**Three-phase brushless servo motor, 460 V, 89 mm frame**

**Who needs it and why**
- Plants that run packaging and assembly machines, and repair them in their own workshops.
- They need a small, quick motor for belt and coupling drives that start and stop all shift.

**Performance**
- 0.7 N m continuous at stall, 2.1 N m peak, 6,200 rpm, 300 W at full speed.
- Rotor inertia at most 0.65 kg cm².
- Side load of 200 N at the middle of the shaft end, including a pulley of up to 1 kg.
- 20,000 hours at full speed before a bearing change.

**Must fit**
- Flange to IEC 72-1: pilot 80 j6 by 3 mm, four M6 bolts on a 100 mm circle, with their heads behind the flange.
- Shaft end 14 k6, standing 30 mm out of the mounting face, with a 5 x 5 x 20 key.
- Room for an optional 15 x 35 x 7 shaft seal.
- Existing drives, which read a two-pole resolver (7 V, 10 kHz) and a normally closed overheat circuit.
- Existing cables: six-contact bayonet plugs, shell size 22 for power and 18 for feedback.

**Size and mass**
- Motors stand side by side at a 100 mm pitch.
- At most 185 mm behind the mounting face, and 85 mm above the axis with the plugs off.
- At most 3.3 kg.

**Environment**
- Still air up to 40 °C; winding within a class B temperature rise.
- IP65 behind the mounting face. The drive end normally sits in a dry guard.

**Repair**
- Bearings and feedback are changed with hand tools, a press and hot air.
- A new drive-end bearing must not mean setting the feedback again.

**Volume and cost**
- 1,500 a year.
- Factory cost at most €280, tooling included over five years.

---

**What the ratings ask**

Full speed is 649 rad/s, so 300 W there is 0.46 N m. The heavier continuous torque is the 0.7 N m at stall. Copper loss therefore rules when the motor holds still, and iron loss when it runs fast. The side load acts 15 mm in front of the mounting face and sets the bearings. The 185 mm length has to hold bearings, winding, resolver and wiring room, so each of them is kept short.

**A slim rotor with six poles**

Inertia grows with the fourth power of diameter, so I make the rotor slim: 38.8 mm in a 40 mm bore, which leaves a 0.6 mm air gap. Core, magnets, shaft and the rest add 0.18 + 0.18 + 0.13 + 0.09 = 0.58 kg cm².

Four poles would need a yoke half as thick again, about 9 mm instead of 6, and that depth would come out of the slots. Six poles run at 310 Hz at full speed, which 0.5 mm electrical steel can take. Nine coils, each spanning three of 18 slots, link the whole pole. Coils wound round single teeth would have shorter ends, but in nine slots they link only 87% of the flux. I accept end turns of 18.5 mm at each end of a 25 mm stack.

A coil has 175 turns of 0.4 mm wire, and a phase has three coils in series. With 0.85 T in the gap, a phase gives 2 x 525 x 0.85 x 0.025 x 0.0197 x 0.97 (skew) = 0.43 V s peak. That is about 0.9 N m per ampere, and 335 V between lines at 6,200 rpm, below the 460 V supply. Stall torque takes 0.8 A and peak torque 2.4 A.

Eighteen slots and six poles cog every 20 degrees. Two rings of magnets, turned 10 degrees against each other, cancel the main part of that. Each magnet pulls outward with 0.0047 x 0.0176 x 649² = 35 N. Glue holds it, and a wound glass band backs the glue up. A metal sleeve would heat in the slots' ripple.

**Getting the heat out**

A phase has 11.4 ohm, so the copper loses 3 x 0.8² x 11.4 = 22 W at stall. At 300 W and full speed it loses 9 W, plus an estimated 21 W in the iron. Copper at 120 °C has 1.4 times the resistance, so up to 34 W must leave the motor.

The housing is a finned aluminium extrusion. Its outline is about 571 mm long with the fin gaps and 345 mm without, so 92 mm of length gives 0.053 m². At 10 W/m²K that sheds 26 W with the case 50 K above the air; rear cover, shield and flange have to shed the rest. A plain tube would run hotter, and a cast-iron frame would spend the mass allowance.

The stack is shrunk into the housing with 0.07 to 0.12 mm of interference. With the case at 100 °C, aluminium outgrows steel by 11e-6 x 75 x 80 = 0.066 mm. At the loose limit the grip is then almost gone, so retaining adhesive in the stack's weld grooves backs it up. Three thermal switches in series sit between end turns of different phases and open at 140 °C.

**Bolt heads beside the body**

The M6 heads need the corners behind the flange. A round body would leave them free but lose fin area. I keep the 89 mm square and cut its corners back to a 45 degree land. Along housing and shield the land stays at least 6.1 mm from the bolt's centre, enough for a 12 mm washer. The closing plate at the far end comes within 3.3 mm of the lower bolts' line, so those go in from the side. The upper bolts have about 100 mm free behind them before the connector block begins.

**Bearings and the belt pull**

The bearing centres lie 14 and 103.9 mm behind the mounting face. The front one carries 200 x 118.9 / 89.9 = 265 N and the rear one 65 N. With 63 N of thrust from the rear bearing's spring, the front load counts as 0.56 x 265 + 2.3 x 63 = 293 N. A 6203 with a rating of about 9.5 kN then lasts (9,500 / 293)³ million turns, or some 90,000 hours at full speed. Its grease will give out earlier.

The front bearing is held both ways, in the flange by a lip and a bevelled circlip that wedges out the play. The 6201 at the rear slides under a wave washer of about 63 N, so the shaft can grow without overloading the balls. Notches aside, the C45 shaft is stressed most where its 15 mm land meets the front bearing seat: 200 N x 20 mm gives 12 MPa. The circlip groove, 16.2 mm across, has 11 MPa; even a notch factor of 4 makes that only 44 MPa, against a fatigue limit of over 200 MPa.

**Where the connectors go**

The two connector bases would take 73 mm one behind the other. Side by side they take 79 mm of the 89 mm width and only 40 mm of length.

Mounted on the rear cover, they would tie the cover to twelve leads whenever someone opens it. I make them part of the rear shield instead: a hood that overhangs to the rear, with the cover sliding in beneath it. The cover then comes off with nothing wired to it. The price is a seam along each side of its top. It has 0.2 mm of clearance, and sealant is injected into a groove.

Phase and switch leads pass the shield through separate grommets. Service loops in the hood let the contacts click into the connectors from behind before these are screwed down. A lug on the shield takes the earth lead, and serrated washers earth both shells.

**Processes at 1,500 a year**

The cost aim decides here. One extrusion die serves both housing and rear cover, about 210 m of bar a year. It asks for a constant section, so everything else is bored, drilled or milled.

Flange and shield are gravity die cast in A356. Milling them from solid would waste most of the block. Pressure die casting needs a dearer tool and tends to trap gas, which could leak once the seats are machined. Casting asks for draft, rounded pockets and ribs.

The stator takes 75,000 laminations a year and the rotor 39,000, so both are stamped. Slot insulation and sponge gaskets are cut on steel-rule dies. The closing plate is laser cut. Resolver, connectors, bearings, magnets and switches are bought.

**Sealing**

Each spigot has an O-ring. Sponge gaskets under cover and plate are squeezed from 1.5 to 1 mm between metal stops, so the screws can't crush them. Where it is kept free of paint, the metal contact also earths both pieces. With 460 V leads inside, that can't be left to chance: these contacts, and those of the housing with flange and shield, are masked from the paint, and on every motor the earth path to each piece is measured. The shield screws stand outside the O-ring and get copper washers. The seat for the shaft seal is machined but left empty.

**Assembly and repair**

The wound stator drops into the housing at 150 °C, where the bore has grown by 0.22 mm. The rear shield follows, with the leads drawn through it. The rotor goes in from the front, already carrying flange and bearings. Then come the resolver, its phasing, the connectors, cover, sealant and plate.

To change the front bearing, the mechanic removes four flange screws and draws the rotor out forwards. The 20 mm resolver rotor passes its 20.6 mm stator and the 24 mm hole in the shield, so the resolver setting stays. For the rear bearing the rotor comes out the same way, and the bonded resolver rotor is warmed off. Phasing the resolver again would mean opening the rear and renewing the sealant, with a DC supply and a way to read the resolver's sine output. So the shaft's tail has a slot in its end that takes a 1 mm steel rule. It is open on the key's side only, and the resolver rotor is bonded with its zero mark where the open end points.

A new resolver does mean opening the rear and renewing the sealant, but it too is set by marks. When the factory has phased a motor, it scribes a line on the shield where the slot points, with the DC still on. It also measures each spare resolver, marks the stator opposite the rotor's mark at electrical zero, and crimps the contacts on. In the plant the stator's mark goes on the line.

Read to 0.5 mm at its 10 mm radius, and with the rule's play, the resolver rotor is within 4 degrees; the stator is within 1. Three pole pairs make that 15 degrees electrical, which costs 3% of the torque. Holding 0.7 N m then loses 7% more in the copper, 33 W when hot. At 300 W and full speed the hot copper loses about 1 W more, so up to 35 W must then leave the motor instead of 34, and the winding's temperature has to be tested with that.

**Check against the brief**

- Peak torque and speed: met by calculation, 2.1 N m at 2.4 A, and 335 V of the 460 V at 6,200 rpm.
- 0.7 N m at stall and 300 W: not shown yet; continuous ratings to be tested with the winding's temperature.
- Inertia: met, about 0.58 kg cm² of the 0.65 allowed.
- Side load: met, at most 44 MPa in the shaft's worst notch, where over 200 MPa is safe.
- Bearing life: met for fatigue, some 58,000 hours against 20,000 even if the spring presses with 84 N. Grease life to be tested; first a grease has to be chosen and its life worked out at the bearing's temperature.
- Flange, key, seal room, drive and plugs: met.
- Shaft end: open. It stands 30 mm out, but the shaft is 14 k6 only over its outer 26.5 mm, up to a shoulder for the hub. The buyer has to say whether the pulleys may stop there; if not, the shoulder must move back.
- Pitch: met, 89 mm wide, about 11 mm between motors.
- Length: met, 165 mm of 185 behind the mounting face.
- Height: met, 73.8 mm of 85 above the axis.
- Mass: met on the estimate of 2.7 kg; the sum of the pieces may come nearer 2.9 kg, with 3.3 kg allowed.
- Class B rise at 40 °C: to be tested, between running motors at the 100 mm pitch, whose warmth my heat sum leaves out.
- IP65 behind the mounting face: to be tested. The injected seams are the likeliest leak.
- Repair: met; a new front bearing leaves the resolver's setting alone, and after a new rear bearing or resolver it is set by marks, at a cost of up to 3% of the torque.
- Cost: not costed, so the €280 isn't shown; pieces, labour and tooling over 7,500 motors have to be added up before release. The shared extrusion, the castings and the bought resolver and connectors serve it.

Two weak spots remain. The shrink fit has little grip left at its loose limit when hot, and at its tight limit it brings the housing's thinnest wall near yield. Before release the stress in that wall has to be worked out, and the adhesive alone shown to hold 2.1 N m at 100 °C; if either falls short, the fit needs closer limits. A burnt winding also means a new housing with its stator, because the two don't part in a plant workshop.

design.py (build123d, millimetres) builds the pieces and their assembly, and ends with product, the parts list, where each made piece names the folder of its shop programs. Its other words: bodies: what moves as one, the first standing still; joins: how the copies of a body hold; joints: a tree, each at 0 in the pose drawn; cables: drawn only; order: each copy with the way it comes from, and how far; show: about six seconds of the product at work; in_place: wound, tied or threaded where it sits; yearly: how many are made in a year; spec: the ratings, loads, sizes and flows of such a product; drives: what moves each axis; tools: tool points with their payload; tolerances: datums, sizes and fits that matter, by piece. Part 1 of 2:

FILE: design.py
"""Three-phase brushless servo motor with resolver: 460 V, 0.7 N m, 6,200 rpm, 89 mm frame."""
from math import cos, radians, sin, tan

from build123d import *


# Each piece is built with the motor's axis as its z, pointing to the rear, and y up.
# Sizes named X_... are distances behind the mounting face.

# ---- Frame and finned profile
FRAME = 89
AXIS_HEIGHT = FRAME / 2
BODY_LENGTH = 165
FIN_SPAN = 56.5  # over the two thick fins of a side
CORNER_LAND, BAND_LAND = 33, 33.8  # the 45 degree land of each corner ends this far out, on the extrusion and on the band
FIN_PITCH, FIN_GAPS, FIN_DEPTH = 6.35, 8, 4.5
GAP_MOUTH, GAP_ROOT = 4.6, 3.8
FIN_TIP_R, FIN_ROOT_R = 0.6, 1
PROFILE_BORE = 72  # as extruded
LEAD_IN = 0.5
DRAFT, SKIN_DRAFT, CAST_R = 2, 1, 2  # in pockets, on the outside, inside corners

# ---- Screw holes: clearance, tap drill, pitch
M3_CLEAR, M3_DRILL, M3_PITCH = 3.4, 2.5, 0.5
M4_CLEAR, M4_DRILL, M4_PITCH = 4.5, 3.3, 0.7
M3_TAP_DEPTH, M3_DRILL_DEPTH = 6.2, 7.5
M4_TAP_DEPTH, M4_DRILL_DEPTH = 10, 12.5
M4_SINK_D, M4_SUNK_HEAD_D = 9.2, 8.96  # for ISO 10642 heads
DOWEL_D, DOWEL_L, DOWEL_RADIUS = 3, 10, 40.4  # ISO 2338
DOWEL_IN, DOWEL_HOLE_DEPTH, DOWEL_SLIP_D = 6, 6.5, 3.1
DOWEL_DRILL, DOWEL_DRILL_DEPTH = 2.8, 7
FRONT_DOWEL_ANGLE, REAR_DOWEL_ANGLE, COVER_DOWEL_ANGLES = 45, 135, (225, 315)

# ---- Front flange: IEC 72-1 FF100, pilot 80 j6, M6 bolts
FLANGE_T, FLANGE_R = 10.9, 9
PILOT_D, PILOT_H = 80, 3
PILOT_RECESS_D, PILOT_RECESS = 70, 0.8
BOLT_PCD, BOLT_HOLE_D, HOLE_CHAMFER = 100, 7, 0.3
FRONT_SCREW_PCD, FRONT_SCREW_ANGLE = 85, 35
FRONT_CBORE_D, FRONT_CBORE = 8, 7.5
SEAL_D, X_SEAL_FLOOR, SEAL_LIP_D = 35, 5, 33  # seat for an optional DIN 3760 shaft seal 15 x 35 x 7
FRONT_BOSS_D, FRONT_NOSE_D, X_FRONT_BOSS = 50, 48, 26
X_FLANGE_WEB, FLANGE_RIBS, FLANGE_RIB_T = 5, 6, 4

# ---- Spigots with their O-rings
SPIGOT_L, SPIGOT_PLAY, SPIGOT_INSIDE_D = 6, 0.04, 65
FRONT_SEAT_D, CORD = 74, 1.5
ORING_GROOVE_W, ORING_GROOVE_DEPTH, ORING_AT = 2, 1.2, 3

# ---- Housing and rear shield
HOUSING_L, BAND_L = 92, 13
X_SHIELD = FLANGE_T + HOUSING_L
X_BAND_END = X_SHIELD + BAND_L
REAR_SCREW_PCD, REAR_SCREW_ANGLES = 83, (58, 122, 212, 328)
REAR_CBORE_D, REAR_CBORE = 7.5, 5.5
SEAL_WASHER_D, SEAL_WASHER_BORE, SEAL_WASHER_T = 7, 4.2, 1  # the shield screws stand outside the O-ring, so their heads are sealed
SHIELD_WEB, REAR_BOSS_D, SHIELD_RIB_T, SHIELD_HOLE_D = 7, 41, 7, 24
WIRE_HOLE_D, EARTH_ANGLE, WEB_RADIUS = 9, -10, 26.5
PHASE_HOLE_ANGLE, SWITCH_HOLE_ANGLE = 55, 125  # the 460 V and the 24 V leads have a grommet each

# ---- Connector block: a hood on the rear shield
BLOCK_TOP, PAD_H, PAD_W, PAD_L, PAD_SETBACK, PAD_R = 49, 2, 84, 40, 0.6, 2
EDGE_R = 1
BLOCK_ROOT_R = 3  # a cast fillet at the foot of its front face
BLOCK_WALL, BLOCK_FRONT_WALL, BLOCK_CEILING, BLOCK_INSIDE_R = 12, 4, 41.5, 3
BLOCK_SCREW = (38.75, 35)

# ---- Rear cover, closing plate and gaskets
GASKET_T, GASKET_GAP = 1.5, 1  # closed-cell sponge, free and squeezed between metal stops
GASKET_SEAT, GASKET_SEAT_R = 82, 10  # sunk in the cover, whose fins butt on the band
STOP_D, STOP_PLAY = 6.5, 0.3  # the closing plate is screwed down on a boss round each screw
SEAM_GAP = 0.2  # the cover slides in under the block with this clearance
SEAM_AT, SEAM_W, SEAM_DEPTH, SEAM_SPREAD = 38, 3, 1.5, 6  # a groove in each side of its top is filled with sealant afterwards
PLATE_T = 3
X_PLATE = BODY_LENGTH - PLATE_T
X_BLOCK_END = X_PLATE - GASKET_GAP
COVER_L = X_PLATE - X_BAND_END
COVER_TOP = FIN_SPAN / 2 - SEAM_GAP
COVER_MOUTH = 54
COVER_SCREW_PCD, COVER_SCREW_ANGLES = 83, (34.5, 145.5, 235.5, 304.5)
PLATE_W, PLATE_STEP, PLATE_CORNER = 80, 24.5, 26
GASKET_WINDOW_D = 68
LABEL = (50, 28, 0.15)

# ---- Bearings, shielded and greased for life: bore, outside, width, outside of the inner ring
FRONT_BEARING = (17, 40, 12, 24.4)  # 6203
REAR_BEARING = (12, 32, 10, 18.4)  # 6201
BALL_R, RACE_DEPTH, BALL_PLAY = 2.8, 0.7, 0.06
REAR_SEAT_D = REAR_BEARING[1] + 0.02  # G6: the outer ring slides under the wave washer
X_FRONT_BEARING, X_REAR_BEARING = 8, X_SHIELD - 4
X_FRONT_SHOULDER = X_FRONT_BEARING + FRONT_BEARING[2]
X_REAR_BEARING_END = X_REAR_BEARING + REAR_BEARING[2]
# The bore's circlip is bevelled: it spreads along the groove's slanted flank until it has wedged the outer ring against the flange's lip, which takes up 0.17 of stack-up
BORE_CLIP_T, BORE_CLIP_W, BORE_CLIP_LUG, BORE_CLIP_D = 1.75, 3.9, 5.8, 41.8  # as seated
BORE_GROOVE_D, BORE_GROOVE_RELIEF, BEVEL_ANGLE, BEVEL_D = 42.5, 0.3, 15, 39.4
SHAFT_CLIP_T, SHAFT_CLIP_W, SHAFT_CLIP_LUG, SHAFT_GROOVE_D, SHAFT_GROOVE_W = 1, 2.3, 3.8, 16.2, 1.1  # DIN 471, 17
WAVE_OD, WAVE_ID, WAVE_T, WAVES = 31.5, 25, 0.35, 3
WAVE_FREE, WAVE_ROOM, WAVE_DRAWN_IN = 3.2, 2, 0.3  # at 53 N/mm it presses with 63 N, and with 42 to 84 N over a stack-up of 0.4 each way

# ---- Stator
STATOR_D, STATOR_BORE, STATOR_SHRINK = 75, 40, 0.1
STATOR_SEAT_FIT, STATOR_BAND = "H7", (0, 0.02)  # a heavy shrink fit, like H7/u6: the aluminium still grips the stack when the case is at 100 C
LAMINATION_T, LAMINATIONS = 0.5, 50
STACK_L = LAMINATION_T * LAMINATIONS
X_STACK = 47.5
SLOTS, POLES = 18, 6
SLOT_ANGLE = 360 / SLOTS
TOOTH_W, SLOT_OPENING, SLOT_TOP, SLOT_FLOOR, SLOT_R = 3.6, 2, 21, 31.5, 1
WELD_GROOVES, WELD_GROOVE_D = 6, 3
FILM_T, SLOT_PLAY = 0.25, 0.02  # liners, wedges and phase separators are cut from one laminate
LINER_CUFF, WEDGE_LAP, WEDGE_R = 2.5, 3, 0.5  # the U of each wedge laps inside its liner, and both stand out of the stack
LINER_L = STACK_L + 2 * LINER_CUFF
COIL_SPAN = SLOT_ANGLE * SLOTS / POLES
COIL_STRAIGHT, KNEE_AT, KNEE_TOP, HEAD_FOOT, HEAD_TOP = 2.7, 6.7, 8.5, 10, 18.5  # from the end of the stack
# An end turn has two straight runs, square to the teeth on either side of its middle tooth: one outside the coil before it, one inside the next
HEAD_W, HEAD_BEND_R, HEAD_EDGE_R = 5, 4, 1.5
HEAD_OUTER, OUTER_RUN = 31.1, (-6, 7.5)
HEAD_INNER, INNER_RUN = 22.8, (-2, 5)
KNEE_W, KNEE_L, KNEE_OUTER, KNEE_INNER, KNEE_LEAN, POST_L = 7, 9, 30.4, 23.8, 0.5, 10.5
X_FRONT_HEADS, X_REAR_HEADS = X_STACK - HEAD_TOP, X_STACK + STACK_L + HEAD_TOP
SEPARATOR_PROUD, SEPARATOR_LEGS = 1, (11, 2)
SEPARATOR_H = HEAD_TOP - KNEE_TOP + SEPARATOR_PROUD
SWITCH_T, SWITCH_W, SWITCH_L, SWITCH_ALONG, SWITCHES = 3, 6, 11, 2.7, 3  # over its insulating cap

# ---- Rotor
CORE_D, CORE_BORE, CORE_PRESS = 32, 20, 0.05  # the seat has a straight knurl under core and balance plates; drawn plain
CORE_SHEET_T, CORE_SHEETS = 1, 26  # the rotor's flux is steady, so its laminations may be thick
CORE_L = CORE_SHEET_T * CORE_SHEETS
X_CORE = X_STACK + (STACK_L - CORE_L) / 2
CORE_KEYWAY_DEPTH, TAB_W, TAB_H = 1.2, 4.9, 1  # a tab in the bore clocks each lamination on the shaft
RIB_W, RIB_H, RIB_R = 1.8, 1.2, 0.5  # ribs on its rim space the magnets
MAGNET_T, MAGNET_L, MAGNET_ARC, MAGNET_EDGE, GLUE_LINE = 3, 12.8, 53, 0.3, 0.05
MAGNET_SKEW = SLOT_ANGLE / 2  # two rings, half a slot pitch apart, cancel the cogging
MAGNET_OD = CORE_D + 2 * (GLUE_LINE + MAGNET_T)
ROTOR_D = 38.8
BALANCE_D, BALANCE_T = 38, 3

# ---- Shaft: end 14 k6, standing 30 out of the mounting face, with a DIN 6885 B key 5 x 5 x 20 and a 60 degree centre hole tapped M4
SHAFT_D, SHAFT_L, SEAL_LAND_D = 14, 30, 15
X_HUB_SHOULDER, SHOULDER_EDGE = -PILOT_H - 0.5, 0.1  # a square shoulder stops the hub just ahead of the pilot
KEY_W, KEY_L, KEYWAY_DEPTH, KEY_PRESS = 5, 20, 3, 0.02
CENTRE_SINK_D, KEY_ANGLE = 6.3, 20
K6 = 0.01  # oversize of a k6 seat or an m6 dowel, rounded
COLLAR_D, NECK_D = 23, 17
X_CORE_SEAT = X_CORE - BALANCE_T
X_NECK = X_CORE + CORE_L + BALANCE_T + 2
SHORT_OF_FACE = 0.5  # a seat ends inside what is clamped on it
TAIL_THREAD_D, TAIL_PITCH, TAIL_RELIEF_D, TAIL_RELIEF_W, TAIL_L = 8, 1, 6.6, 2, 13.5
TAIL_WASHER_D, TAIL_WASHER_BORE, TAIL_WASHER_T = 16, 8.4, 1.6  # ISO 7089, 8
TAIL_NUT_FLATS, TAIL_NUT_H, TAIL_NUT_HEX = 13, 8, 6  # ISO 10513, M8 x 1
ZERO_SLOT_W, ZERO_SLOT_L, ZERO_SLOT_DEPTH = 1.1, 6, 1  # in the tail's end, open on the key's side only: a 1 mm steel rule in it shows where the resolver rotor's zero mark belongs

# ---- Frameless resolver, size 15
RESOLVER_D, RESOLVER_BODY_D, RESOLVER_L, RESOLVER_RIM = 36.83, 33.5, 16, 3
RESOLVER_ROTOR_D, RESOLVER_GAP, RESOLVER_BORE = 20, 0.3, 9.525
RESOLVER_SEAT_D, RESOLVER_SEAT, TAIL_D = 36.87, 2, 9.5
X_RESOLVER = X_BAND_END - RESOLVER_SEAT
X_RESOLVER_END = X_RESOLVER + RESOLVER_L
X_TAIL_THREAD = X_RESOLVER_END - TAIL_RELIEF_W  # the relief lies inside the resolver's rotor, so that the washer centres on the thread
X_SHAFT_END = X_TAIL_THREAD + TAIL_L
SPACER_D, SPACER_BORE, SPACER_L = 17, 9.6, X_RESOLVER - X_REAR_BEARING_END
CLAMP_PCD, CLAMP_ANGLES = 43, (30, 150, 270)
CLAMP_D, CLAMP_T, CLAMP_HEEL_D, CLAMP_HEEL = 9, 2, 6, 0.8
CAP_L, CAP_WALL, CAP_GRIP, CAP_TIGHT = 35, 1.5, 5.5, 0.5  # it shuts in the shaft's tail, and the closing plate keeps it from coming off
LUG_T, LUG_ANGLE = 0.8, 90
LOCK_WASHER_D, LOCK_WASHER_BORE, LOCK_WASHER_T = 8, 4.3, 0.5  # DIN 6798 A, 4.3

# ---- Bayonet receptacles, with the shells, bases and rear bodies of MIL-C-26482: y of the centre, shell, base, hole square, rear body, contact circle, pin, crimp barrel
X_CONNECTORS = 136.5
POWER = dict(y=19.75, shell=34.9, base=39.7, holes=31.75, body=33.3, pins=18, pin=1.6, barrel=2.6)  # shell size 22; size 16 contacts, for 20 to 16 AWG
FEEDBACK = dict(y=-22.5, shell=28.6, base=33.3, holes=26.97, body=27, pins=13, pin=1, barrel=2)  # shell size 18; size 20 contacts, for 24 to 20 AWG
BASE_T, BASE_R, SHELL_H, SHELL_WALL, RIB_AT = 2.4, 3, 22.4, 1.8, 9.8
STUD_AT, STUD_D, STUD_H, STUD_SHANK_D = 15.1, 2.4, 1.2, 1.6
REAR_BODY_L, INSERT_TOP, BODY_PLAY = 9, 8, 1
CONTACTS, CONTACT_TOP, BARREL_SUNK = 6, 16, 2  # the barrels end inside the insert
SHELL_WASHER_D, SHELL_WASHER_BORE, SHELL_WASHER_T = 6, 3.2, 0.4  # DIN 6798 A, 3.2: its teeth cut through the paint, so the screws earth the shell
Z_PAD = BLOCK_TOP + PAD_H
BASE_GASKET_T, BASE_GASKET_GAP = 0.5, 0.4  # free and squeezed
Z_BASE = Z_PAD + BASE_GASKET_GAP

UP = (Align.CENTER, Align.CENTER, Align.MIN)
DOWN = (Align.CENTER, Align.CENTER, Align.MAX)


def polar(radius, angle):
    return radius * cos(radians(angle)), radius * sin(radians(angle))


def square(side):
    return [(u * side / 2, v * side / 2) for u, v in ((1, 1), (-1, 1), (-1, -1), (1, -1))]


BOLT_HOLES = [polar(BOLT_PCD / 2, 45 + 90 * k) for k in range(4)]
FRONT_SCREWS = [polar(FRONT_SCREW_PCD / 2, FRONT_SCREW_ANGLE + 90 * k) for k in range(4)]
REAR_SCREWS = [polar(REAR_SCREW_PCD / 2, a) for a in REAR_SCREW_ANGLES]
COVER_SCREWS = [polar(COVER_SCREW_PCD / 2, a) for a in COVER_SCREW_ANGLES]
BLOCK_SCREWS = [(side * BLOCK_SCREW[0], BLOCK_SCREW[1]) for side in (1, -1)]
CLAMP_SCREWS = [polar(CLAMP_PCD / 2, a) for a in CLAMP_ANGLES]
FRONT_DOWEL, REAR_DOWEL = polar(DOWEL_RADIUS, FRONT_DOWEL_ANGLE), polar(DOWEL_RADIUS, REAR_DOWEL_ANGLE)
COVER_DOWELS = [polar(DOWEL_RADIUS, a) for a in COVER_DOWEL_ANGLES]
WIRE_HOLES, EARTH_SCREW = [polar(WEB_RADIUS, a) for a in (PHASE_HOLE_ANGLE, SWITCH_HOLE_ANGLE)], polar(WEB_RADIUS, EARTH_ANGLE)
RECEPTACLE_SCREWS = [(X_CONNECTORS + u, r["y"] + v) for r in (POWER, FEEDBACK) for u, v in square(r["holes"])]


# ---------------------------------------------------------------- shared sketches and cutters
def turned(points):
    """A solid of revolution about z from its half section, as (diameter, z)."""
    with BuildPart(mode=Mode.PRIVATE) as part:
        with BuildSketch(Plane.XZ):
            Polygon(*[(d / 2, z) for d, z in points], align=None)
        revolve(axis=Axis.Z)
    return part.part


def blind_hole(d, depth, drill, drill_depth):
    """A tapped or reamed hole with its drilled lead and point, from z = 0 down."""
    point = drill / 2 / tan(radians(70))
    return turned([(0, 0), (d, 0), (d, -depth), (drill, -depth), (drill, -drill_depth), (0, -drill_depth - point)])


def m3_hole():
    return blind_hole(3, M3_TAP_DEPTH, M3_DRILL, M3_DRILL_DEPTH)


def m4_hole():
    return blind_hole(4, M4_TAP_DEPTH, M4_DRILL, M4_DRILL_DEPTH)


def dowel_hole(d):
    return blind_hole(d, DOWEL_HOLE_DEPTH, DOWEL_DRILL, DOWEL_DRILL_DEPTH)


def on_face(points, z, facing):
    """Places on an end face whose z points out of the metal: facing -1 to the front, 1 to the rear."""
    return [Location((u, v, z), (0 if facing > 0 else 180, 0, 0)) for u, v in points]


def body_outline(land=CORNER_LAND):
    """The square of the frame with its corners cut back for the mounting bolts."""
    a, b, c = FRAME / 2, FIN_SPAN / 2, land
    with BuildSketch(mode=Mode.PRIVATE) as sketch:
        Rectangle(FRAME, FRAME)
        with PolarLocations(0, 4):
            Polygon((a, b), (a, a), (b, a), (b, c), (c, b), align=None, mode=Mode.SUBTRACT)
    return sketch.sketch


def finned_profile():
    """The extrusion of housing and rear cover."""
    tip, root = FRAME / 2, FRAME / 2 - FIN_DEPTH
    with BuildSketch(mode=Mode.PRIVATE) as sketch:
        add(body_outline())
        with PolarLocations(0, 4), GridLocations(0, FIN_PITCH, 1, FIN_GAPS):
            Polygon((root, -GAP_ROOT / 2), (tip, -GAP_MOUTH / 2), (tip, GAP_MOUTH / 2), (root, GAP_ROOT / 2), align=None, mode=Mode.SUBTRACT)
        for level, radius in ((root, FIN_ROOT_R), (tip, FIN_TIP_R)):
            fillet(sketch.vertices().filter_by(lambda p: abs(max(abs(p.X), abs(p.Y)) - level) < 0.001), radius)
        Circle(PROFILE_BORE / 2, mode=Mode.SUBTRACT)
    return sketch.sketch


def spigot_section(seat_d, face, way):
    """Outside of a spigot with O-ring groove and lead-in, from the end face at z = face outward."""
    d, groove = seat_d - SPIGOT_PLAY, seat_d - 2 * ORING_GROOVE_DEPTH
    near, far = ORING_AT - ORING_GROOVE_W / 2, ORING_AT + ORING_GROOVE_W / 2
    steps = [(d, 0), (d, near), (groove, near), (groove, far), (d, far), (d, SPIGOT_L - LEAD_IN), (d - 2 * LEAD_IN, SPIGOT_L)]
    return [(dia, face + way * z) for dia, z in steps]


def cast_pockets(boss_d, rib_t, rib_angles, depth):
    """Drafted pockets between a bearing boss, its ribs and the spigot, from z = 0 down."""
    with BuildSketch(mode=Mode.PRIVATE) as mouth:
        Circle(SPIGOT_INSIDE_D / 2)
        Circle(boss_d / 2, mode=Mode.SUBTRACT)
        for angle in rib_angles:
            Rectangle(FRAME, rib_t, rotation=angle, align=(Align.MIN, Align.CENTER), mode=Mode.SUBTRACT)
        fillet(mouth.vertices(), CAST_R + 1)
    with BuildPart(mode=Mode.PRIVATE) as pockets:
        extrude(mouth.sketch, amount=-depth, taper=DRAFT)
        fillet(pockets.edges().group_by(Axis.Z)[0], CAST_R)
    return pockets.part


def flange_pockets():
    top = X_FRONT_BOSS + 2
    return Pos(0, 0, top) * cast_pockets(FRONT_BOSS_D, FLANGE_RIB_T, range(0, 360, 360 // FLANGE_RIBS), top - X_FLANGE_WEB)


def shield_pockets():
    top = SPIGOT_L + 2
    return Location((0, 0, -top), (180, 0, 0)) * cast_pockets(REAR_BOSS_D, SHIELD_RIB_T, [-a for a in CLAMP_ANGLES], top + BAND_L - SHIELD_WEB)


def block_room():
    """The wiring room of the connector block, open below and to the rear."""
    mouth = X_BLOCK_END - X_SHIELD + 2
    with BuildPart(mode=Mode.PRIVATE) as room:
        with BuildSketch(Plane.XY.offset(mouth)):
            RectangleRounded(FRAME - 2 * BLOCK_WALL, 2 * BLOCK_CEILING, BLOCK_INSIDE_R + 1.5)
        extrude(amount=BAND_L + BLOCK_FRONT_WALL - mouth, taper=DRAFT)
        fillet(room.edges().group_by(Axis.Z)[0], CAST_R)
    return room.part


def bevel(d):
    """How far the bore circlip's bevel, and the groove's flank on which it bears, lie behind the front bearing at this diameter."""
    return BORE_CLIP_T - (d - BEVEL_D) / 2 * tan(radians(BEVEL_ANGLE))


# ---------------------------------------------------------------- housings
def make_front_flange():
    seat_d, groove_start = FRONT_BEARING[1], X_FRONT_SHOULDER - BORE_GROOVE_RELIEF
    recess = PILOT_RECESS - PILOT_H
    with BuildPart() as part:
        with BuildSketch():
            RectangleRounded(FRAME, FRAME, FLANGE_R)
        extrude(amount=FLANGE_T)
        chamfer(part.edges().group_by(Axis.Z)[0], HOLE_CHAMFER)
        # pilot
        add(turned([(0, 0), (PILOT_D, 0), (PILOT_D, LEAD_IN - PILOT_H), (PILOT_D - 2 * LEAD_IN, -PILOT_H), (PILOT_RECESS_D + 2 * PILOT_RECESS, -PILOT_H), (PILOT_RECESS_D, recess), (0, recess)]))
        # spigot and bearing boss
        spigot_end = FLANGE_T + SPIGOT_L
        add(turned([(0, FLANGE_T), *spigot_section(FRONT_SEAT_D, FLANGE_T, 1), (FRONT_NOSE_D, spigot_end), (FRONT_NOSE_D, X_FRONT_BOSS), (0, X_FRONT_BOSS)]))
        add(flange_pockets(), mode=Mode.SUBTRACT)
        # seal seat, lip, bearing seat and circlip groove
        add(turned([(0, recess), (SEAL_D + 2 * HOLE_CHAMFER, recess), (SEAL_D, recess + HOLE_CHAMFER), (SEAL_D, X_SEAL_FLOOR), (SEAL_LIP_D, X_SEAL_FLOOR),
                    (SEAL_LIP_D, X_FRONT_BEARING), (seat_d, X_FRONT_BEARING), (seat_d, groove_start), (BORE_GROOVE_D, groove_start),
                    *[(d, X_FRONT_SHOULDER + bevel(d)) for d in (BORE_GROOVE_D, seat_d)], (seat_d, X_FRONT_BOSS - LEAD_IN), (seat_d + 2 * LEAD_IN, X_FRONT_BOSS), (0, X_FRONT_BOSS)]), mode=Mode.SUBTRACT)
        with Locations(on_face(BOLT_HOLES, 0, -1)):
            CounterSinkHole(BOLT_HOLE_D / 2, BOLT_HOLE_D / 2 + HOLE_CHAMFER, depth=FLANGE_T, counter_sink_angle=90)
        with Locations(on_face(FRONT_SCREWS, 0, -1)):
            CounterBoreHole(M4_CLEAR / 2, FRONT_CBORE_D / 2, FRONT_CBORE)
        with Locations(on_face([FRONT_DOWEL], FLANGE_T, 1)):
            add(dowel_hole(DOWEL_D), mode=Mode.SUBTRACT)
    return part.part


def make_housing():
    shoulder = X_STACK - FLANGE_T
    with BuildPart() as part:
        extrude(finned_profile(), amount=HOUSING_L)
        # front spigot seat, stator shoulder, and the stator's bore, which is the rear spigot's seat too
        add(turned([(0, 0), (FRONT_SEAT_D + 2 * LEAD_IN, 0), (FRONT_SEAT_D, LEAD_IN), (FRONT_SEAT_D, shoulder), (STATOR_D, shoulder),
                    (STATOR_D, HOUSING_L - LEAD_IN), (STATOR_D + 2 * LEAD_IN, HOUSING_L), (0, HOUSING_L)]), mode=Mode.SUBTRACT)
        with Locations(on_face(FRONT_SCREWS, 0, -1) + on_face(REAR_SCREWS, HOUSING_L, 1)):
            add(m4_hole(), mode=Mode.SUBTRACT)
        with Locations(on_face([FRONT_DOWEL], 0, -1) + on_face([REAR_DOWEL], HOUSING_L, 1)):
            add(dowel_hole(DOWEL_SLIP_D), mode=Mode.SUBTRACT)
    return part.part


def band_body(stock=0):
    """The plain band as cast: it narrows toward the front from its rear face."""
    with BuildPart(mode=Mode.PRIVATE) as band:
        with BuildSketch(Plane.XY.offset(BAND_L + stock)) as sketch:
            add(body_outline(BAND_LAND))
            fillet(sketch.vertices(), EDGE_R)
        extrude(amount=-BAND_L - 2 * stock, taper=SKIN_DRAFT)
    return band.part


def block_body(end, underside, top):
    """The connector block as cast: it narrows toward the rear from its rounded front edges."""
    with BuildPart(mode=Mode.PRIVATE) as block:
        with BuildSketch(Plane.XZ.offset(-underside)) as plan:
            with Locations((0, BAND_L)):
                Trapezoid(FRAME, end - BAND_L, 90 - SKIN_DRAFT, align=(Align.CENTER, Align.MIN))
            fillet(plan.vertices().group_by(Axis.Y)[0], EDGE_R)
        extrude(amount=underside - top)
    return block.part


def block_root():
    """The fillet that joins the block's front face to the tops of the band's side arms, and closes the wall between them."""
    leg = BLOCK_ROOT_R * tan(radians((90 - SKIN_DRAFT) / 2))
    with BuildPart(mode=Mode.PRIVATE) as root:
        with BuildSketch(Plane.YZ), Locations((FIN_SPAN / 2, BAND_L)):
            Rectangle(2 * leg, 2 * leg)
            Rectangle(leg, leg, align=(Align.MAX, Align.MIN), mode=Mode.SUBTRACT)  # the cover's room
            with Locations((leg, -BLOCK_ROOT_R)):
                Circle(BLOCK_ROOT_R, mode=Mode.SUBTRACT)
        extrude(amount=(FRAME - EDGE_R) / 2, both=True)
    return root.part


def on_pad(x, y):
    """A place on the shield's connector pad, with z pointing up out of it."""
    return Location((y, Z_PAD, x - X_SHIELD), (-90, 0, 0))


def make_rear_shield():
    seat_d, seat_floor = REAR_SEAT_D, X_REAR_BEARING_END + WAVE_ROOM - X_SHIELD
    block_end = X_BLOCK_END - X_SHIELD
    with BuildPart() as part:
        # connector block with its pad
        add(block_body(block_end, FIN_SPAN / 2, BLOCK_TOP))
        add(block_room(), mode=Mode.SUBTRACT)
        with BuildSketch(Plane(on_pad(X_BAND_END + PAD_SETBACK + PAD_L / 2, 0))):
            RectangleRounded(PAD_W, PAD_L, PAD_R)
        extrude(amount=-PAD_H)
        # band and spigot
        add(band_body())
        add(block_root())
        add(turned([(0, 0), *spigot_section(STATOR_D, 0, -1), (0, -SPIGOT_L)]))
        add(shield_pockets(), mode=Mode.SUBTRACT)
        # bearing seat, shaft hole and resolver seat
        resolver_floor = BAND_L - RESOLVER_SEAT
        add(turned([(0, -SPIGOT_L), (seat_d + 2 * LEAD_IN, -SPIGOT_L), (seat_d, LEAD_IN - SPIGOT_L), (seat_d, seat_floor), (SHIELD_HOLE_D, seat_floor), (SHIELD_HOLE_D, resolver_floor),
                    (RESOLVER_SEAT_D, resolver_floor), (RESOLVER_SEAT_D, BAND_L - HOLE_CHAMFER), (RESOLVER_SEAT_D + 2 * HOLE_CHAMFER, BAND_L), (0, BAND_L)]), mode=Mode.SUBTRACT)
        # holes through the band
        for points, d in ((REAR_SCREWS, M4_CLEAR), ([*COVER_SCREWS, EARTH_SCREW], 4), (WIRE_HOLES, WIRE_HOLE_D)):
            with Locations(on_face(points, BAND_L, 1)):
                Cylinder(d / 2, BAND_L, align=DOWN, mode=Mode.SUBTRACT)
        for points, front_wall in ((REAR_SCREWS[:2], BLOCK_FRONT_WALL + CAST_R), (REAR_SCREWS[2:], 0)):
            with Locations(on_face(points, BAND_L + front_wall, 1)):
                Cylinder(REAR_CBORE_D / 2, REAR_CBORE + front_wall, align=DOWN, mode=Mode.SUBTRACT)
        with Locations(on_face(CLAMP_SCREWS, BAND_L, 1)):
            add(m3_hole(), mode=Mode.SUBTRACT)
        with Locations(on_face([REAR_DOWEL], 0, -1) + on_face(COVER_DOWELS, BAND_L, 1)):
            add(dowel_hole(DOWEL_D), mode=Mode.SUBTRACT)
        # stops for the closing plate, and holes in the block
        with Locations(on_face(BLOCK_SCREWS, block_end + GASKET_GAP, 1)):
            Cylinder(STOP_D / 2, GASKET_GAP, align=DOWN)
            add(m4_hole(), mode=Mode.SUBTRACT)
        for receptacle in (POWER, FEEDBACK):
            with Locations(on_pad(X_CONNECTORS, receptacle["y"])):
                Cylinder((receptacle["body"] + BODY_PLAY) / 2, Z_PAD - BLOCK_CEILING + 2 * BLOCK_INSIDE_R, align=DOWN, mode=Mode.SUBTRACT)
        with Locations([on_pad(x, y) for x, y in RECEPTACLE_SCREWS]):
            add(m3_hole(), mode=Mode.SUBTRACT)
    return part.part


def make_rear_cover():
    with BuildPart() as part:
        with BuildSketch():
            add(finned_profile())
            with Locations((0, COVER_TOP)):  # the top is milled off to pass under the block
                Rectangle(FRAME, FRAME, align=(Align.CENTER, Align.MIN), mode=Mode.SUBTRACT)
            Rectangle(COVER_MOUTH, FRAME, align=(Align.CENTER, Align.MIN), mode=Mode.SUBTRACT)
            with Locations([(side * SEAM_AT, COVER_TOP) for side in (1, -1)]):  # grooves for the sealant
                Rectangle(SEAM_W, 2 * SEAM_DEPTH, mode=Mode.SUBTRACT)
        extrude(amount=COVER_L - GASKET_GAP)
        # lead-in under the block
        with BuildSketch(Plane.YZ), Locations((COVER_TOP, 0)):
            RegularPolygon(LEAD_IN, 4)
        extrude(amount=FRAME, both=True, mode=Mode.SUBTRACT)
        # seat of the cover gasket
        with BuildSketch():
            RectangleRounded(GASKET_SEAT, GASKET_SEAT, GASKET_SEAT_R)
        extrude(amount=GASKET_GAP, mode=Mode.SUBTRACT)
        # stops for the closing plate, screw holes and dowel holes
        with Locations(on_face(COVER_SCREWS, COVER_L, 1)):
            Cylinder(STOP_D / 2, GASKET_GAP, align=DOWN)
            Hole(M4_CLEAR / 2)
        with Locations(on_face(COVER_DOWELS, GASKET_GAP, -1)):
            add(dowel_hole(DOWEL_SLIP_D), mode=Mode.SUBTRACT)
    return part.part


def plate_outline():
    a, w = FRAME / 2, PLATE_W / 2
    half = [(PLATE_CORNER, -w), (w, -PLATE_CORNER), (w, PLATE_STEP), (a, PLATE_STEP), (a, BLOCK_TOP)]
    with BuildSketch(mode=Mode.PRIVATE) as sketch:
        Polygon(*half, *[(-u, v) for u, v in reversed(half)], align=None)
        fillet(sketch.vertices(), EDGE_R)
    return sketch.sketch


def make_closing_plate():
    with BuildPart() as part:
        extrude(plate_outline(), amount=PLATE_T)
        with Locations(on_face(COVER_SCREWS + BLOCK_SCREWS, PLATE_T, 1)):
            CounterSinkHole(M4_CLEAR / 2, M4_SINK_D / 2, counter_sink_angle=90)
    return part.part


def make_plate_gasket():
    with BuildPart() as part:
        with BuildSketch():
            add(plate_outline())
            Circle(GASKET_WINDOW_D / 2, mode=Mode.SUBTRACT)
            with Locations(COVER_SCREWS + BLOCK_SCREWS):
                Circle((STOP_D + STOP_PLAY) / 2, mode=Mode.SUBTRACT)
        extrude(amount=GASKET_T)
    return part.part


def make_cover_gasket():
    width = FRAME - 2 * FIN_DEPTH
    with BuildPart() as part:
        with BuildSketch():
            add(body_outline())
            Rectangle(width, width / 2, align=(Align.CENTER, Align.MIN))
            Rectangle(width, width, mode=Mode.INTERSECT)
            with Locations((0, COVER_TOP)):
                Rectangle(FRAME, FRAME, align=(Align.CENTER, Align.MIN), mode=Mode.SUBTRACT)
            Rectangle(COVER_MOUTH, FRAME, align=(Align.CENTER, Align.MIN), mode=Mode.SUBTRACT)
            Circle(GASKET_WINDOW_D / 2, mode=Mode.SUBTRACT)
            with Locations(COVER_SCREWS):
                Circle(M4_CLEAR / 2, mode=Mode.SUBTRACT)
            with Locations([Location(polar(DOWEL_RADIUS + DOWEL_L / 2, angle), angle) for angle in COVER_DOWEL_ANGLES]):  # notches, open to the outside
                SlotCenterToCenter(DOWEL_L, DOWEL_D + STOP_PLAY, mode=Mode.SUBTRACT)
        extrude(amount=GASKET_T)
    return part.part


def make_seam_strip():
    """Sealant, injected from the rear into the groove of the seated cover: it fills the seam and bonds to the gasket at each end."""
    with BuildPart() as part:
        Box(SEAM_SPREAD, SEAM_GAP, COVER_L - GASKET_GAP, align=(Align.CENTER, Align.MIN, Align.MIN))
        with Locations((0, 0, GASKET_GAP)):
            Box(SEAM_W, SEAM_DEPTH, COVER_L - 2 * GASKET_GAP, align=(Align.CENTER, Align.MAX, Align.MIN))
    return part.part


def make_rating_plate():
    with BuildPart() as part:
        with BuildSketch():
            RectangleRounded(LABEL[0], LABEL[1], 2)
        extrude(amount=LABEL[2])
    return part.part


# ---------------------------------------------------------------- stator
def slot_corners(inset, top, end=None):
    """A slot along +x between parallel-sided teeth, from x = top to its floor or to x = end, drawn in by inset."""
    def half(x):
        return x * tan(radians(SLOT_ANGLE / 2)) - (TOOTH_W / 2 + inset) / cos(radians(SLOT_ANGLE / 2))
    floor = end or SLOT_FLOOR - inset
    return [(top, -half(top)), (floor, -half(floor)), (floor, half(floor)), (top, half(top))]


def slot_sketch(inset, top):
    with BuildSketch(mode=Mode.PRIVATE) as sketch:
        Polygon(*slot_corners(inset, top), align=None)
        fillet(sketch.vertices().group_by(Axis.X)[-1], SLOT_R - inset)
    return sketch.sketch


def slot_punch():
    """A slot with the opening through which the wires go in."""
    with BuildSketch(mode=Mode.PRIVATE) as sketch:
        add(slot_sketch(0, SLOT_TOP))
        with Locations((STATOR_BORE / 2, 0)):
            Rectangle(2 * (SLOT_TOP - STATOR_BORE / 2), SLOT_OPENING)
    return sketch.sketch


def stator_outline(stock=0):
    with BuildSketch(mode=Mode.PRIVATE) as sketch:
        Circle((STATOR_D + STATOR_SHRINK) / 2 + stock)
        with PolarLocations(STATOR_D / 2 + LAMINATION_T, WELD_GROOVES, SLOT_ANGLE / 2):
            Circle(WELD_GROOVE_D / 2, mode=Mode.SUBTRACT)
    return sketch.sketch


def make_stator_lamination():
    with BuildPart() as part:
        with BuildSketch():
            add(stator_outline())
            Circle(STATOR_BORE / 2, mode=Mode.SUBTRACT)
            with PolarLocations(0, SLOTS):
                add(slot_punch(), mode=Mode.SUBTRACT)
        extrude(amount=LAMINATION_T)
    return part.part


def make_slot_liner():
    with BuildPart() as part:
        with BuildSketch():
            add(slot_sketch(0, SLOT_TOP))
            add(slot_sketch(FILM_T, SLOT_TOP - 1), mode=Mode.SUBTRACT)
        extrude(amount=LINER_L)
    return part.part


def wedge_sketch(inset, end):
    """The top of a lined slot as far as x = end, drawn in by inset."""
    with BuildSketch(mode=Mode.PRIVATE) as sketch:
        Polygon(*slot_corners(FILM_T + inset, SLOT_TOP + inset, end), align=None)
        fillet(sketch.vertices().group_by(Axis.X)[0], WEDGE_R - inset)
    return sketch.sketch


def make_slot_wedge():
    """A U that closes the slot: its back lies under the tooth tips, its legs between liner and wires."""
    with BuildPart() as part:
        with BuildSketch():
            add(wedge_sketch(0, SLOT_TOP + WEDGE_LAP))
            add(wedge_sketch(FILM_T, SLOT_FLOOR), mode=Mode.SUBTRACT)
        extrude(amount=LINER_L)
    return part.part


def on_run(radius, along, angle):
    """A point of the straight that lies square to the radius at this angle."""
    return tuple(a + b for a, b in zip(polar(radius, angle), polar(along, angle + 90)))


def head_line(middle=0):
    """The corners of the middle line of an end turn, for a coil whose middle lies at this angle."""
    return [on_run(HEAD_OUTER, t, middle - SLOT_ANGLE) for t in OUTER_RUN] + [on_run(HEAD_INNER, t, middle + SLOT_ANGLE) for t in INNER_RUN]


def make_coil():
    """175 turns of 0.4 mm wire, 27 mm2 with their enamel, drawn as the bundle that they fill: 48 mm2 in the slot, and nowhere under 38. z = 0 is the middle of the stack."""
    end, inset, post = STACK_L / 2, FILM_T + SLOT_PLAY, (POST_L - HEAD_W) / 2
    legs = ((-1, KNEE_OUTER, (HEAD_OUTER, OUTER_RUN[0] + post)), (1, KNEE_INNER, (HEAD_INNER, INNER_RUN[1] - post)))
    with BuildPart() as part:
        with BuildSketch(Plane.XY.offset(end + HEAD_FOOT)):
            with BuildLine():
                FilletPolyline(*head_line(), radius=HEAD_BEND_R)
                offset(amount=HEAD_W / 2)
            make_face()
        extrude(amount=HEAD_TOP - HEAD_FOOT)
        fillet(part.edges().group_by(Axis.Z)[-1], HEAD_EDGE_R)
        for side, knee, foot in legs:
            slot, run = Plane.XY.rotated((0, 0, side * COIL_SPAN / 2)), Plane.XY.rotated((0, 0, side * SLOT_ANGLE))
            # in the slot, partly inside the wedge
            with BuildSketch(slot):
                add(slot_sketch(inset, SLOT_TOP + WEDGE_LAP + SLOT_PLAY))
                add(wedge_sketch(inset, SLOT_TOP + WEDGE_LAP + SLOT_PLAY))
            extrude(amount=end + COIL_STRAIGHT)
            # the knee, where the wires fan out sideways
            with BuildSketch(slot.offset(end + COIL_STRAIGHT)):
                Polygon(*slot_corners(inset, SLOT_TOP + inset), align=None)
            with BuildSketch(slot.offset(end + KNEE_AT)), Locations((knee, -side * KNEE_LEAN)):
                SlotOverall(KNEE_L, KNEE_W, rotation=90)
            with BuildSketch(run.offset(end + KNEE_TOP)) as top, Locations(foot):
                SlotOverall(POST_L, HEAD_W, rotation=90)
            loft(ruled=True)
            extrude(top.sketch, amount=HEAD_FOOT - KNEE_TOP)
        mirror(about=Plane.XY)
    return part.part


def separator_fold():
    """The angle by which an end turn bends into its inner run, and where along that run the bend ends."""
    _, before, corner, after = (Vector(p) for p in head_line(-SLOT_ANGLE))
    angle = (corner - before).get_angle(after - corner)
    return angle, INNER_RUN[0] + HEAD_BEND_R * tan(radians(angle / 2))


def make_phase_separator():
    """It lies on the outer side of an end turn and round its end, wherever the next phase comes near; +x is the radius through the inner run."""
    (angle, start), skin = separator_fold(), HEAD_W / 2 + SLOT_PLAY
    with BuildPart() as part:
        with BuildSketch():
            with BuildLine():
                run = Line((HEAD_INNER + skin, start), (HEAD_INNER + skin, INNER_RUN[1]))
                folds = JernArc(run @ 0, -(run % 0), HEAD_BEND_R - skin, angle), JernArc(run @ 1, run % 1, skin, 90)
                for fold, leg in zip(folds, SEPARATOR_LEGS):
                    Line(fold @ 1, fold @ 1 + (fold % 1) * leg)
                offset(amount=FILM_T, side=Side.RIGHT)
            make_face()
        extrude(amount=SEPARATOR_H, dir=(0, 0, 1))
    return part.part


def make_thermal_switch():
    with BuildPart() as part:
        with BuildSketch():
            SlotOverall(SWITCH_W, SWITCH_T, rotation=90)
        extrude(amount=SWITCH_L)
    return part.part


# ---------------------------------------------------------------- rotor
def shaft_steps():
    """Diameter, start and end of each step of the shaft."""
    diameters = [SHAFT_D + K6, SEAL_LAND_D, FRONT_BEARING[0] + K6, COLLAR_D, CORE_BORE + CORE_PRESS, NECK_D, REAR_BEARING[0] + K6, TAIL_D, TAIL_THREAD_D]
    ends = [-SHAFT_L, X_HUB_SHOULDER, X_SEAL_FLOOR, X_FRONT_SHOULDER, X_CORE_SEAT, X_NECK, X_REAR_BEARING, X_REAR_BEARING_END - SHORT_OF_FACE, X_TAIL_THREAD, X_SHAFT_END]
    return list(zip(diameters, ends, ends[1:]))


def shaft_section(stock=lambda d: 0):
    """Half section as (diameter, z), with a lead-in on the end of each step that faces away from the collar."""
    points = []
    for d, start, end in shaft_steps():
        lead = {SEAL_LAND_D: SHOULDER_EDGE, TAIL_THREAD_D: 0.8 * TAIL_PITCH}.get(d, LEAD_IN)
        d += stock(d)
        points += [(d - 2 * lead, start), (d, start + lead)] if start <= X_FRONT_SHOULDER else [(d, start)]
        points += [(d, end - lead), (d - 2 * lead, end)] if end >= X_CORE_SEAT else [(d, end)]
    return list(dict.fromkeys((round(d, 3), z) for d, z in points))


def make_shaft():
    with BuildPart() as part:
        add(turned([(0, -SHAFT_L), *shaft_section(), (0, X_SHAFT_END)]))
        for d, start, width in ((SHAFT_GROOVE_D, X_FRONT_BEARING - SHAFT_GROOVE_W, SHAFT_GROOVE_W), (TAIL_RELIEF_D, X_TAIL_THREAD, TAIL_RELIEF_W)):
            add(turned([(d, start), (COLLAR_D, start), (COLLAR_D, start + width), (d, start + width)]), mode=Mode.SUBTRACT)
        with BuildSketch(Plane.XZ.offset(KEYWAY_DEPTH - SHAFT_D / 2)):
            with Locations((0, -SHAFT_L)):
                SlotCenterToCenter(2 * KEY_L, KEY_W - KEY_PRESS, rotation=90)
        extrude(amount=-KEY_W, mode=Mode.SUBTRACT)
        # keyway for the tabs of the rotor's laminations, in line with the other
        with BuildSketch(Plane.XZ.offset(CORE_KEYWAY_DEPTH - CORE_BORE / 2)):
            with Locations((0, X_NECK)):
                SlotCenterToCenter(2 * (X_NECK - X_CORE), KEY_W, rotation=90)
        extrude(amount=-KEY_W, mode=Mode.SUBTRACT)
        # slot in the tail's end, by which the resolver's rotor is set
        with BuildSketch(Plane.XY.offset(X_SHAFT_END)):
            with Locations((0, TAIL_THREAD_D / 2)):
                SlotCenterToCenter(2 * ZERO_SLOT_L, ZERO_SLOT_W, rotation=90)
        extrude(amount=-ZERO_SLOT_DEPTH, mode=Mode.SUBTRACT)
        with Locations(on_face([(0, 0)], -SHAFT_L, -1)):
            add(m4_hole(), mode=Mode.SUBTRACT)
            Cone(0, CENTRE_SINK_D / 2, CENTRE_SINK_D / 2 / tan(radians(30)), align=DOWN, mode=Mode.SUBTRACT)
    return part.part


def make_key():
    with BuildPart() as part:
        Box(KEY_W, KEY_W, KEY_L, align=(Align.CENTER, Align.MIN, Align.MIN))
        chamfer(part.edges().filter_by(Axis.Z), 0.25)
    return part.part


def ring(outside, bore, length, edge=0):
    with BuildPart(mode=Mode.PRIVATE) as part:
        with BuildSketch():
            Circle(outside / 2)
            Circle(bore / 2, mode=Mode.SUBTRACT)
        extrude(amount=length)
        if edge:
            chamfer(part.edges().filter_by(GeomType.CIRCLE), edge)
    return part.part


def make_rotor_lamination():
    """The middle between two of its ribs stands half the skew off the tab: the rear half of the core is stacked face down, which gives the whole skew."""
    with BuildPart() as part:
        with BuildSketch():
            Circle(CORE_D / 2)
            with PolarLocations(CORE_D / 2, POLES, MAGNET_SKEW / 2):
                RectangleRounded(2 * RIB_H, RIB_W, RIB_R)
            Circle(CORE_BORE / 2, mode=Mode.SUBTRACT)
            with Locations((0, CORE_BORE / 2)):
                RectangleRounded(TAB_W, 2 * TAB_H, RIB_R)
        extrude(amount=CORE_SHEET_T)
    return part.part


def make_balance_plate():
    """Without the balancing holes, which differ from rotor to rotor."""
    return ring(BALANCE_D, CORE_BORE, BALANCE_T, HOLE_CHAMFER)


def make_magnet():
    """Magnetised through its thickness; north and south poles alternate round the core."""
    with BuildPart() as part:
        with BuildSketch(Plane.XZ):
            with Locations((CORE_D / 2 + GLUE_LINE, 0)):
                Rectangle(MAGNET_T, MAGNET_L, align=(Align.MIN, Align.MIN))
        revolve(axis=Axis.Z, revolution_arc=MAGNET_ARC)
        chamfer(part.edges().filter_by(Axis.Z), MAGNET_EDGE)
    return part.part


def make_rotor_band():
    return ring(ROTOR_D, MAGNET_OD + 2 * SLOT_PLAY, CORE_L)


# ---------------------------------------------------------------- bearings and their springs
def make_inner_ring(bore, outside, width, land):
    with BuildPart() as part:
        add(ring(land, bore, width, HOLE_CHAMFER))
        with Locations((0, 0, width / 2)):
            Torus(land / 2 + BALL_R - RACE_DEPTH, BALL_R + BALL_PLAY, mode=Mode.SUBTRACT)
    return part.part


def make_outer_ring(bore, outside, width, land):
    """With its shields and its row of balls, which runs in the inner ring's race."""
    with BuildPart() as part:
        add(ring(outside, land + 0.4, width, HOLE_CHAMFER))
        with Locations((0, 0, width / 2)):
            Torus(land / 2 + BALL_R - RACE_DEPTH, BALL_R)
    return part.part


def make_circlip(groove_d, thickness, width, lug_d, way):
    """way 1: it sits on a shaft; -1: in a bore."""
    lug_radius, middle = groove_d / 2 + way * lug_d / 2, groove_d / 2 + way * (width - 0.6)
    with BuildPart() as part:
        with BuildSketch():
            if way > 0:
                with Locations((0, -0.6)):
                    Circle(middle)
                Circle(groove_d / 2, mode=Mode.SUBTRACT)
            else:
                Circle(groove_d / 2)
                with Locations((0, 0.6)):
                    Circle(middle, mode=Mode.SUBTRACT)
            lugs = [polar(lug_radius - way * 0.02, 90 + side * 16) for side in (1, -1)]
            with Locations(lugs):
                Circle(lug_d / 2 - 0.05)
                Circle(lug_d / 4.5, mode=Mode.SUBTRACT)
            Polygon((0, 0), polar(groove_d, 90 - 6), polar(groove_d, 90 + 6), align=None, mode=Mode.SUBTRACT)
        extrude(amount=thickness)
    return part.part


def make_bore_circlip():
    with BuildPart() as part:
        add(make_circlip(BORE_CLIP_D, BORE_CLIP_T, BORE_CLIP_W, BORE_CLIP_LUG, -1))
        add(turned([(BEVEL_D, BORE_CLIP_T), (BORE_GROOVE_D, bevel(BORE_GROOVE_D)), (BORE_GROOVE_D, BORE_CLIP_T)]), mode=Mode.SUBTRACT)
    return part.part


def make_wave_washer():
    """Drawn as fitted, a little into the bearing that it presses; free, it stands WAVE_FREE high."""
    rise, steps = (WAVE_ROOM + WAVE_DRAWN_IN - WAVE_T) / 2, range(0, 360, 15)
    rims = [Edge.make_spline([Vector(*polar(d / 2, a), rise * (1 - cos(radians(WAVES * a)))) for a in steps], periodic=True, parameters=list(range(len(steps) + 1))) for d in (WAVE_ID, WAVE_OD)]
    with BuildPart() as part:
        add(Solid.extrude(Face.make_surface_from_curves(*rims), (0, 0, WAVE_T)))
    return part.part


def make_o_ring(seat_d):
    with BuildPart() as part:
        Torus((seat_d - CORD) / 2, CORD / 2)
    return part.part


# ---------------------------------------------------------------- resolver and wiring parts
def make_resolver_stator():
    bore = RESOLVER_ROTOR_D + 2 * RESOLVER_GAP
    return turned([(bore, 0), (RESOLVER_D - 0.8, 0), (RESOLVER_D, 0.4), (RESOLVER_D, RESOLVER_RIM), (RESOLVER_BODY_D, RESOLVER_RIM),
                   (RESOLVER_BODY_D, RESOLVER_L - LEAD_IN), (RESOLVER_BODY_D - 2 * LEAD_IN, RESOLVER_L), (bore, RESOLVER_L)])


def make_resolver_rotor():
    return ring(RESOLVER_ROTOR_D, RESOLVER_BORE, RESOLVER_L, HOLE_CHAMFER)


def make_resolver_spacer():
    return ring(SPACER_D, SPACER_BORE, SPACER_L, HOLE_CHAMFER)


def make_resolver_clamp():
    """Its lip bears on the resolver's rim first; the heel, 0.2 short of the shield, props its far side."""
    return turned([(M3_CLEAR, -CLAMP_HEEL), (CLAMP_HEEL_D, -CLAMP_HEEL), (CLAMP_HEEL_D, 0), (CLAMP_D, 0), (CLAMP_D, CLAMP_T), (M3_CLEAR, CLAMP_T)])


def make_resolver_cap():
    bore = RESOLVER_BODY_D - CAP_TIGHT
    outside, floor = bore + 2 * CAP_WALL, CAP_L - CAP_WALL
    with BuildPart() as part:
        add(turned([(bore, 0), (outside, 0), (outside, CAP_L), (0, CAP_L), (0, floor), (bore, floor)]))
        fillet(part.edges().filter_by(GeomType.CIRCLE).sort_by(Axis.Z)[-1], 2 * CAP_WALL)
    return part.part


def make_grommet():
    """Its barb springs out behind the shield's web."""
    bore, collar, barb, grip, lip = WIRE_HOLE_D - 2.4, WIRE_HOLE_D + 3, WIRE_HOLE_D + 1, SHIELD_WEB + 0.4, 1.2
    return turned([(bore, -grip - lip), (WIRE_HOLE_D - 1, -grip - lip), (barb, -grip), (WIRE_HOLE_D, -grip), (WIRE_HOLE_D, 0), (collar, 0), (collar, lip), (bore, lip)])

def make_earth_lug():
    with BuildPart() as part:
        with BuildSketch():
            Circle(4)
            Rectangle(11, 3.6, align=(Align.MIN, Align.CENTER))
            Circle(4.3 / 2, mode=Mode.SUBTRACT)
        extrude(amount=LUG_T)
        with BuildSketch(Plane.YZ.offset(6)):
            with Locations((0, 1.9)):
                Circle(1.7)
        extrude(amount=5)
    return part.part


def base_sketch(size, bore):
    with BuildSketch(mode=Mode.PRIVATE) as sketch:
        RectangleRounded(size["base"], size["base"], BASE_R)
        Circle(bore / 2, mode=Mode.SUBTRACT)
        with Locations(square(size["holes"])):
            Circle(3.2 / 2, mode=Mode.SUBTRACT)
    return sketch.sketch


def insert_bead(size):
    """The bead that holds the insert in its shell."""
    bore = size["body"] - 3
    return [(bore, 2), (bore + 1.4, 2), (bore + 1.4, 0.5), (bore, 0.5)]


def stud_places(size):
    return [Location((*polar(size["shell"] / 2, a), STUD_AT), a) * Rot(0, 90, 0) for a in range(45, 360, 90)]


def make_bayonet_stud():
    with BuildPart() as part:
        Cylinder(STUD_D / 2, STUD_H, align=UP)
        fillet(part.edges().sort_by(Axis.Z)[-1], STUD_D / 4)
        Cylinder(STUD_SHANK_D / 2, SHELL_WALL + 0.05, align=DOWN)
        with Locations((0, 0, -SHELL_WALL - 0.05)):  # riveted inside the shell
            Cylinder(STUD_D / 2, 0.3, align=DOWN)
    return part.part


def make_receptacle_shell(size):
    shell, body = size["shell"], size["body"]
    mouth, neck = shell - 2 * SHELL_WALL, shell - 0.4
    with BuildPart() as part:
        extrude(base_sketch(size, body), amount=BASE_T)
        add(turned([(body - 3, -REAR_BODY_L), (body - 1, -REAR_BODY_L), (body, 0.5 - REAR_BODY_L), (body, 0), (neck, 0), (neck, RIB_AT - 0.8),
                    (shell + 1.6, RIB_AT - 0.4), (shell + 1.6, RIB_AT + 0.3), (shell, RIB_AT + 0.8), (shell, SHELL_H - 0.3), (shell - 0.6, SHELL_H),
                    (mouth + 1.4, SHELL_H), (mouth + 1.4, SHELL_H - 1.5), (mouth, SHELL_H - 1.8), (mouth, INSERT_TOP - 2), (body - 3, INSERT_TOP - 2), *insert_bead(size)]))
        # holes for the bayonet studs, and the polarising key
        with Locations(stud_places(size)):
            Cylinder(STUD_SHANK_D / 2, 2 * SHELL_WALL + 1, mode=Mode.SUBTRACT)
        with Locations((mouth / 2, 0, INSERT_TOP)):
            Box(2, 2.4, SHELL_H - INSERT_TOP - 4, align=UP)
    return part.part


def make_receptacle_insert(size):
    with BuildPart() as part:
        add(turned([(0, -REAR_BODY_L), (size["body"] - 3, -REAR_BODY_L), *insert_bead(size)[::-1], (size["body"] - 3, INSERT_TOP - 2), (size["shell"] - 2 * SHELL_WALL, INSERT_TOP - 2),
                    (size["shell"] - 2 * SHELL_WALL, INSERT_TOP), (0, INSERT_TOP)]))
        with PolarLocations(size["pins"] / 2, CONTACTS):
            add(make_contact(size), mode=Mode.SUBTRACT)
            Cylinder(size["barrel"] / 2, REAR_BODY_L, align=DOWN, mode=Mode.SUBTRACT)
    return part.part


def make_contact(size):
    """A crimp pin, with the barb by which it clicks into the insert from behind."""
    pin, barrel, end = size["pin"], size["barrel"], BARREL_SUNK - REAR_BODY_L
    return turned([(0, end), (barrel, end), (barrel, 0), (barrel + 1.2, 0), (barrel + 1.2, 1), (barrel, INSERT_TOP - 3), (pin, INSERT_TOP - 3), (pin, CONTACT_TOP - 0.5), (pin / 2, CONTACT_TOP), (0, CONTACT_TOP)])


def make_receptacle_gasket(size):
    with BuildPart() as part:
        extrude(base_sketch(size, size["body"] + BODY_PLAY), amount=BASE_GASKET_T)
    return part.part


# ---------------------------------------------------------------- standard fasteners
def shank(d, length):
    return [(0, -length), (0.77 * d, -length), (d, 0.12 * d - length)]


def make_cap_screw(length):
    """ISO 4762 M4."""
    with BuildPart() as part:
        add(turned([*shank(4, length), (4, 0), (7, 0), (7, 3.6), (6.3, 4), (0, 4)]))
        with BuildSketch(Plane.XY.offset(4)):
            RegularPolygon(1.5, 6, major_radius=False)
        extrude(amount=-2.2, mode=Mode.SUBTRACT)
    return part.part


def make_countersunk_screw(length):
    """ISO 10642 M4."""
    with BuildPart() as part:
        add(turned([*shank(4, length), (4, (4 - M4_SUNK_HEAD_D) / 2), (M4_SUNK_HEAD_D, 0), (0, 0)]))
        with BuildSketch():
            RegularPolygon(1.25, 6, major_radius=False)
        extrude(amount=-1.76, mode=Mode.SUBTRACT)
    return part.part


def make_pan_screw(d, length):
    """ISO 7045 M3 or M4."""
    head, height = {3: (5.6, 2.4), 4: (8, 3.1)}[d]
    with BuildPart() as part:
        add(turned([*shank(d, length), (d, 0), (head, 0), (head, height), (0, height)]))
        fillet(part.edges().filter_by(GeomType.CIRCLE).sort_by(Axis.Z)[-1], height / 2)
        with BuildSketch(Plane.XY.offset(height)):
            Rectangle(head / 2, d / 5)
            Rectangle(d / 5, head / 2)
        extrude(amount=-0.55 * height, mode=Mode.SUBTRACT)
    return part.part


def make_dowel():
    return turned([(0, 0), (DOWEL_D - 0.6, 0), (DOWEL_D + K6, 0.3), (DOWEL_D + K6, DOWEL_L - 0.3), (DOWEL_D - 0.6, DOWEL_L), (0, DOWEL_L)])


def make_tail_washer():
    return ring(TAIL_WASHER_D, TAIL_WASHER_BORE, TAIL_WASHER_T)


def make_seal_washer():
    return ring(SEAL_WASHER_D, SEAL_WASHER_BORE, SEAL_WASHER_T)


def make_lock_washer():
    """Pressed flat and without its teeth."""
    return ring(LOCK_WASHER_D, LOCK_WASHER_BORE, LOCK_WASHER_T)


def make_shell_washer():
    """Pressed flat and without its teeth."""
    return ring(SHELL_WASHER_D, SHELL_WASHER_BORE, SHELL_WASHER_T)


def make_tail_nut():
    """Its crimped cone locks it on the thread."""
    corners = TAIL_NUT_FLATS / cos(radians(30)) + 0.1
    with BuildPart() as part:
        with BuildSketch():
            RegularPolygon(TAIL_NUT_FLATS / 2, 6, major_radius=False)
        extrude(amount=TAIL_NUT_H)
        add(turned([(TAIL_THREAD_D, 0), (TAIL_NUT_FLATS, 0), (corners, 0.8), (corners, TAIL_NUT_HEX - 0.8), (TAIL_THREAD_D + 2, TAIL_NUT_H), (TAIL_THREAD_D, TAIL_NUT_H)]), mode=Mode.INTERSECT)
    return part.part


# ---------------------------------------------------------------- places
def at(x, point=(0, 0), turn=0):
    """On or beside the axis at x, with the piece's z to the rear."""
    return Location(Plane.YZ.offset(x).shift_origin((x, point[0], AXIS_HEIGHT + point[1]))) * Rot(0, 0, turn)


def on_block(x, y, z):
    return Location((x, y, AXIS_HEIGHT + z))
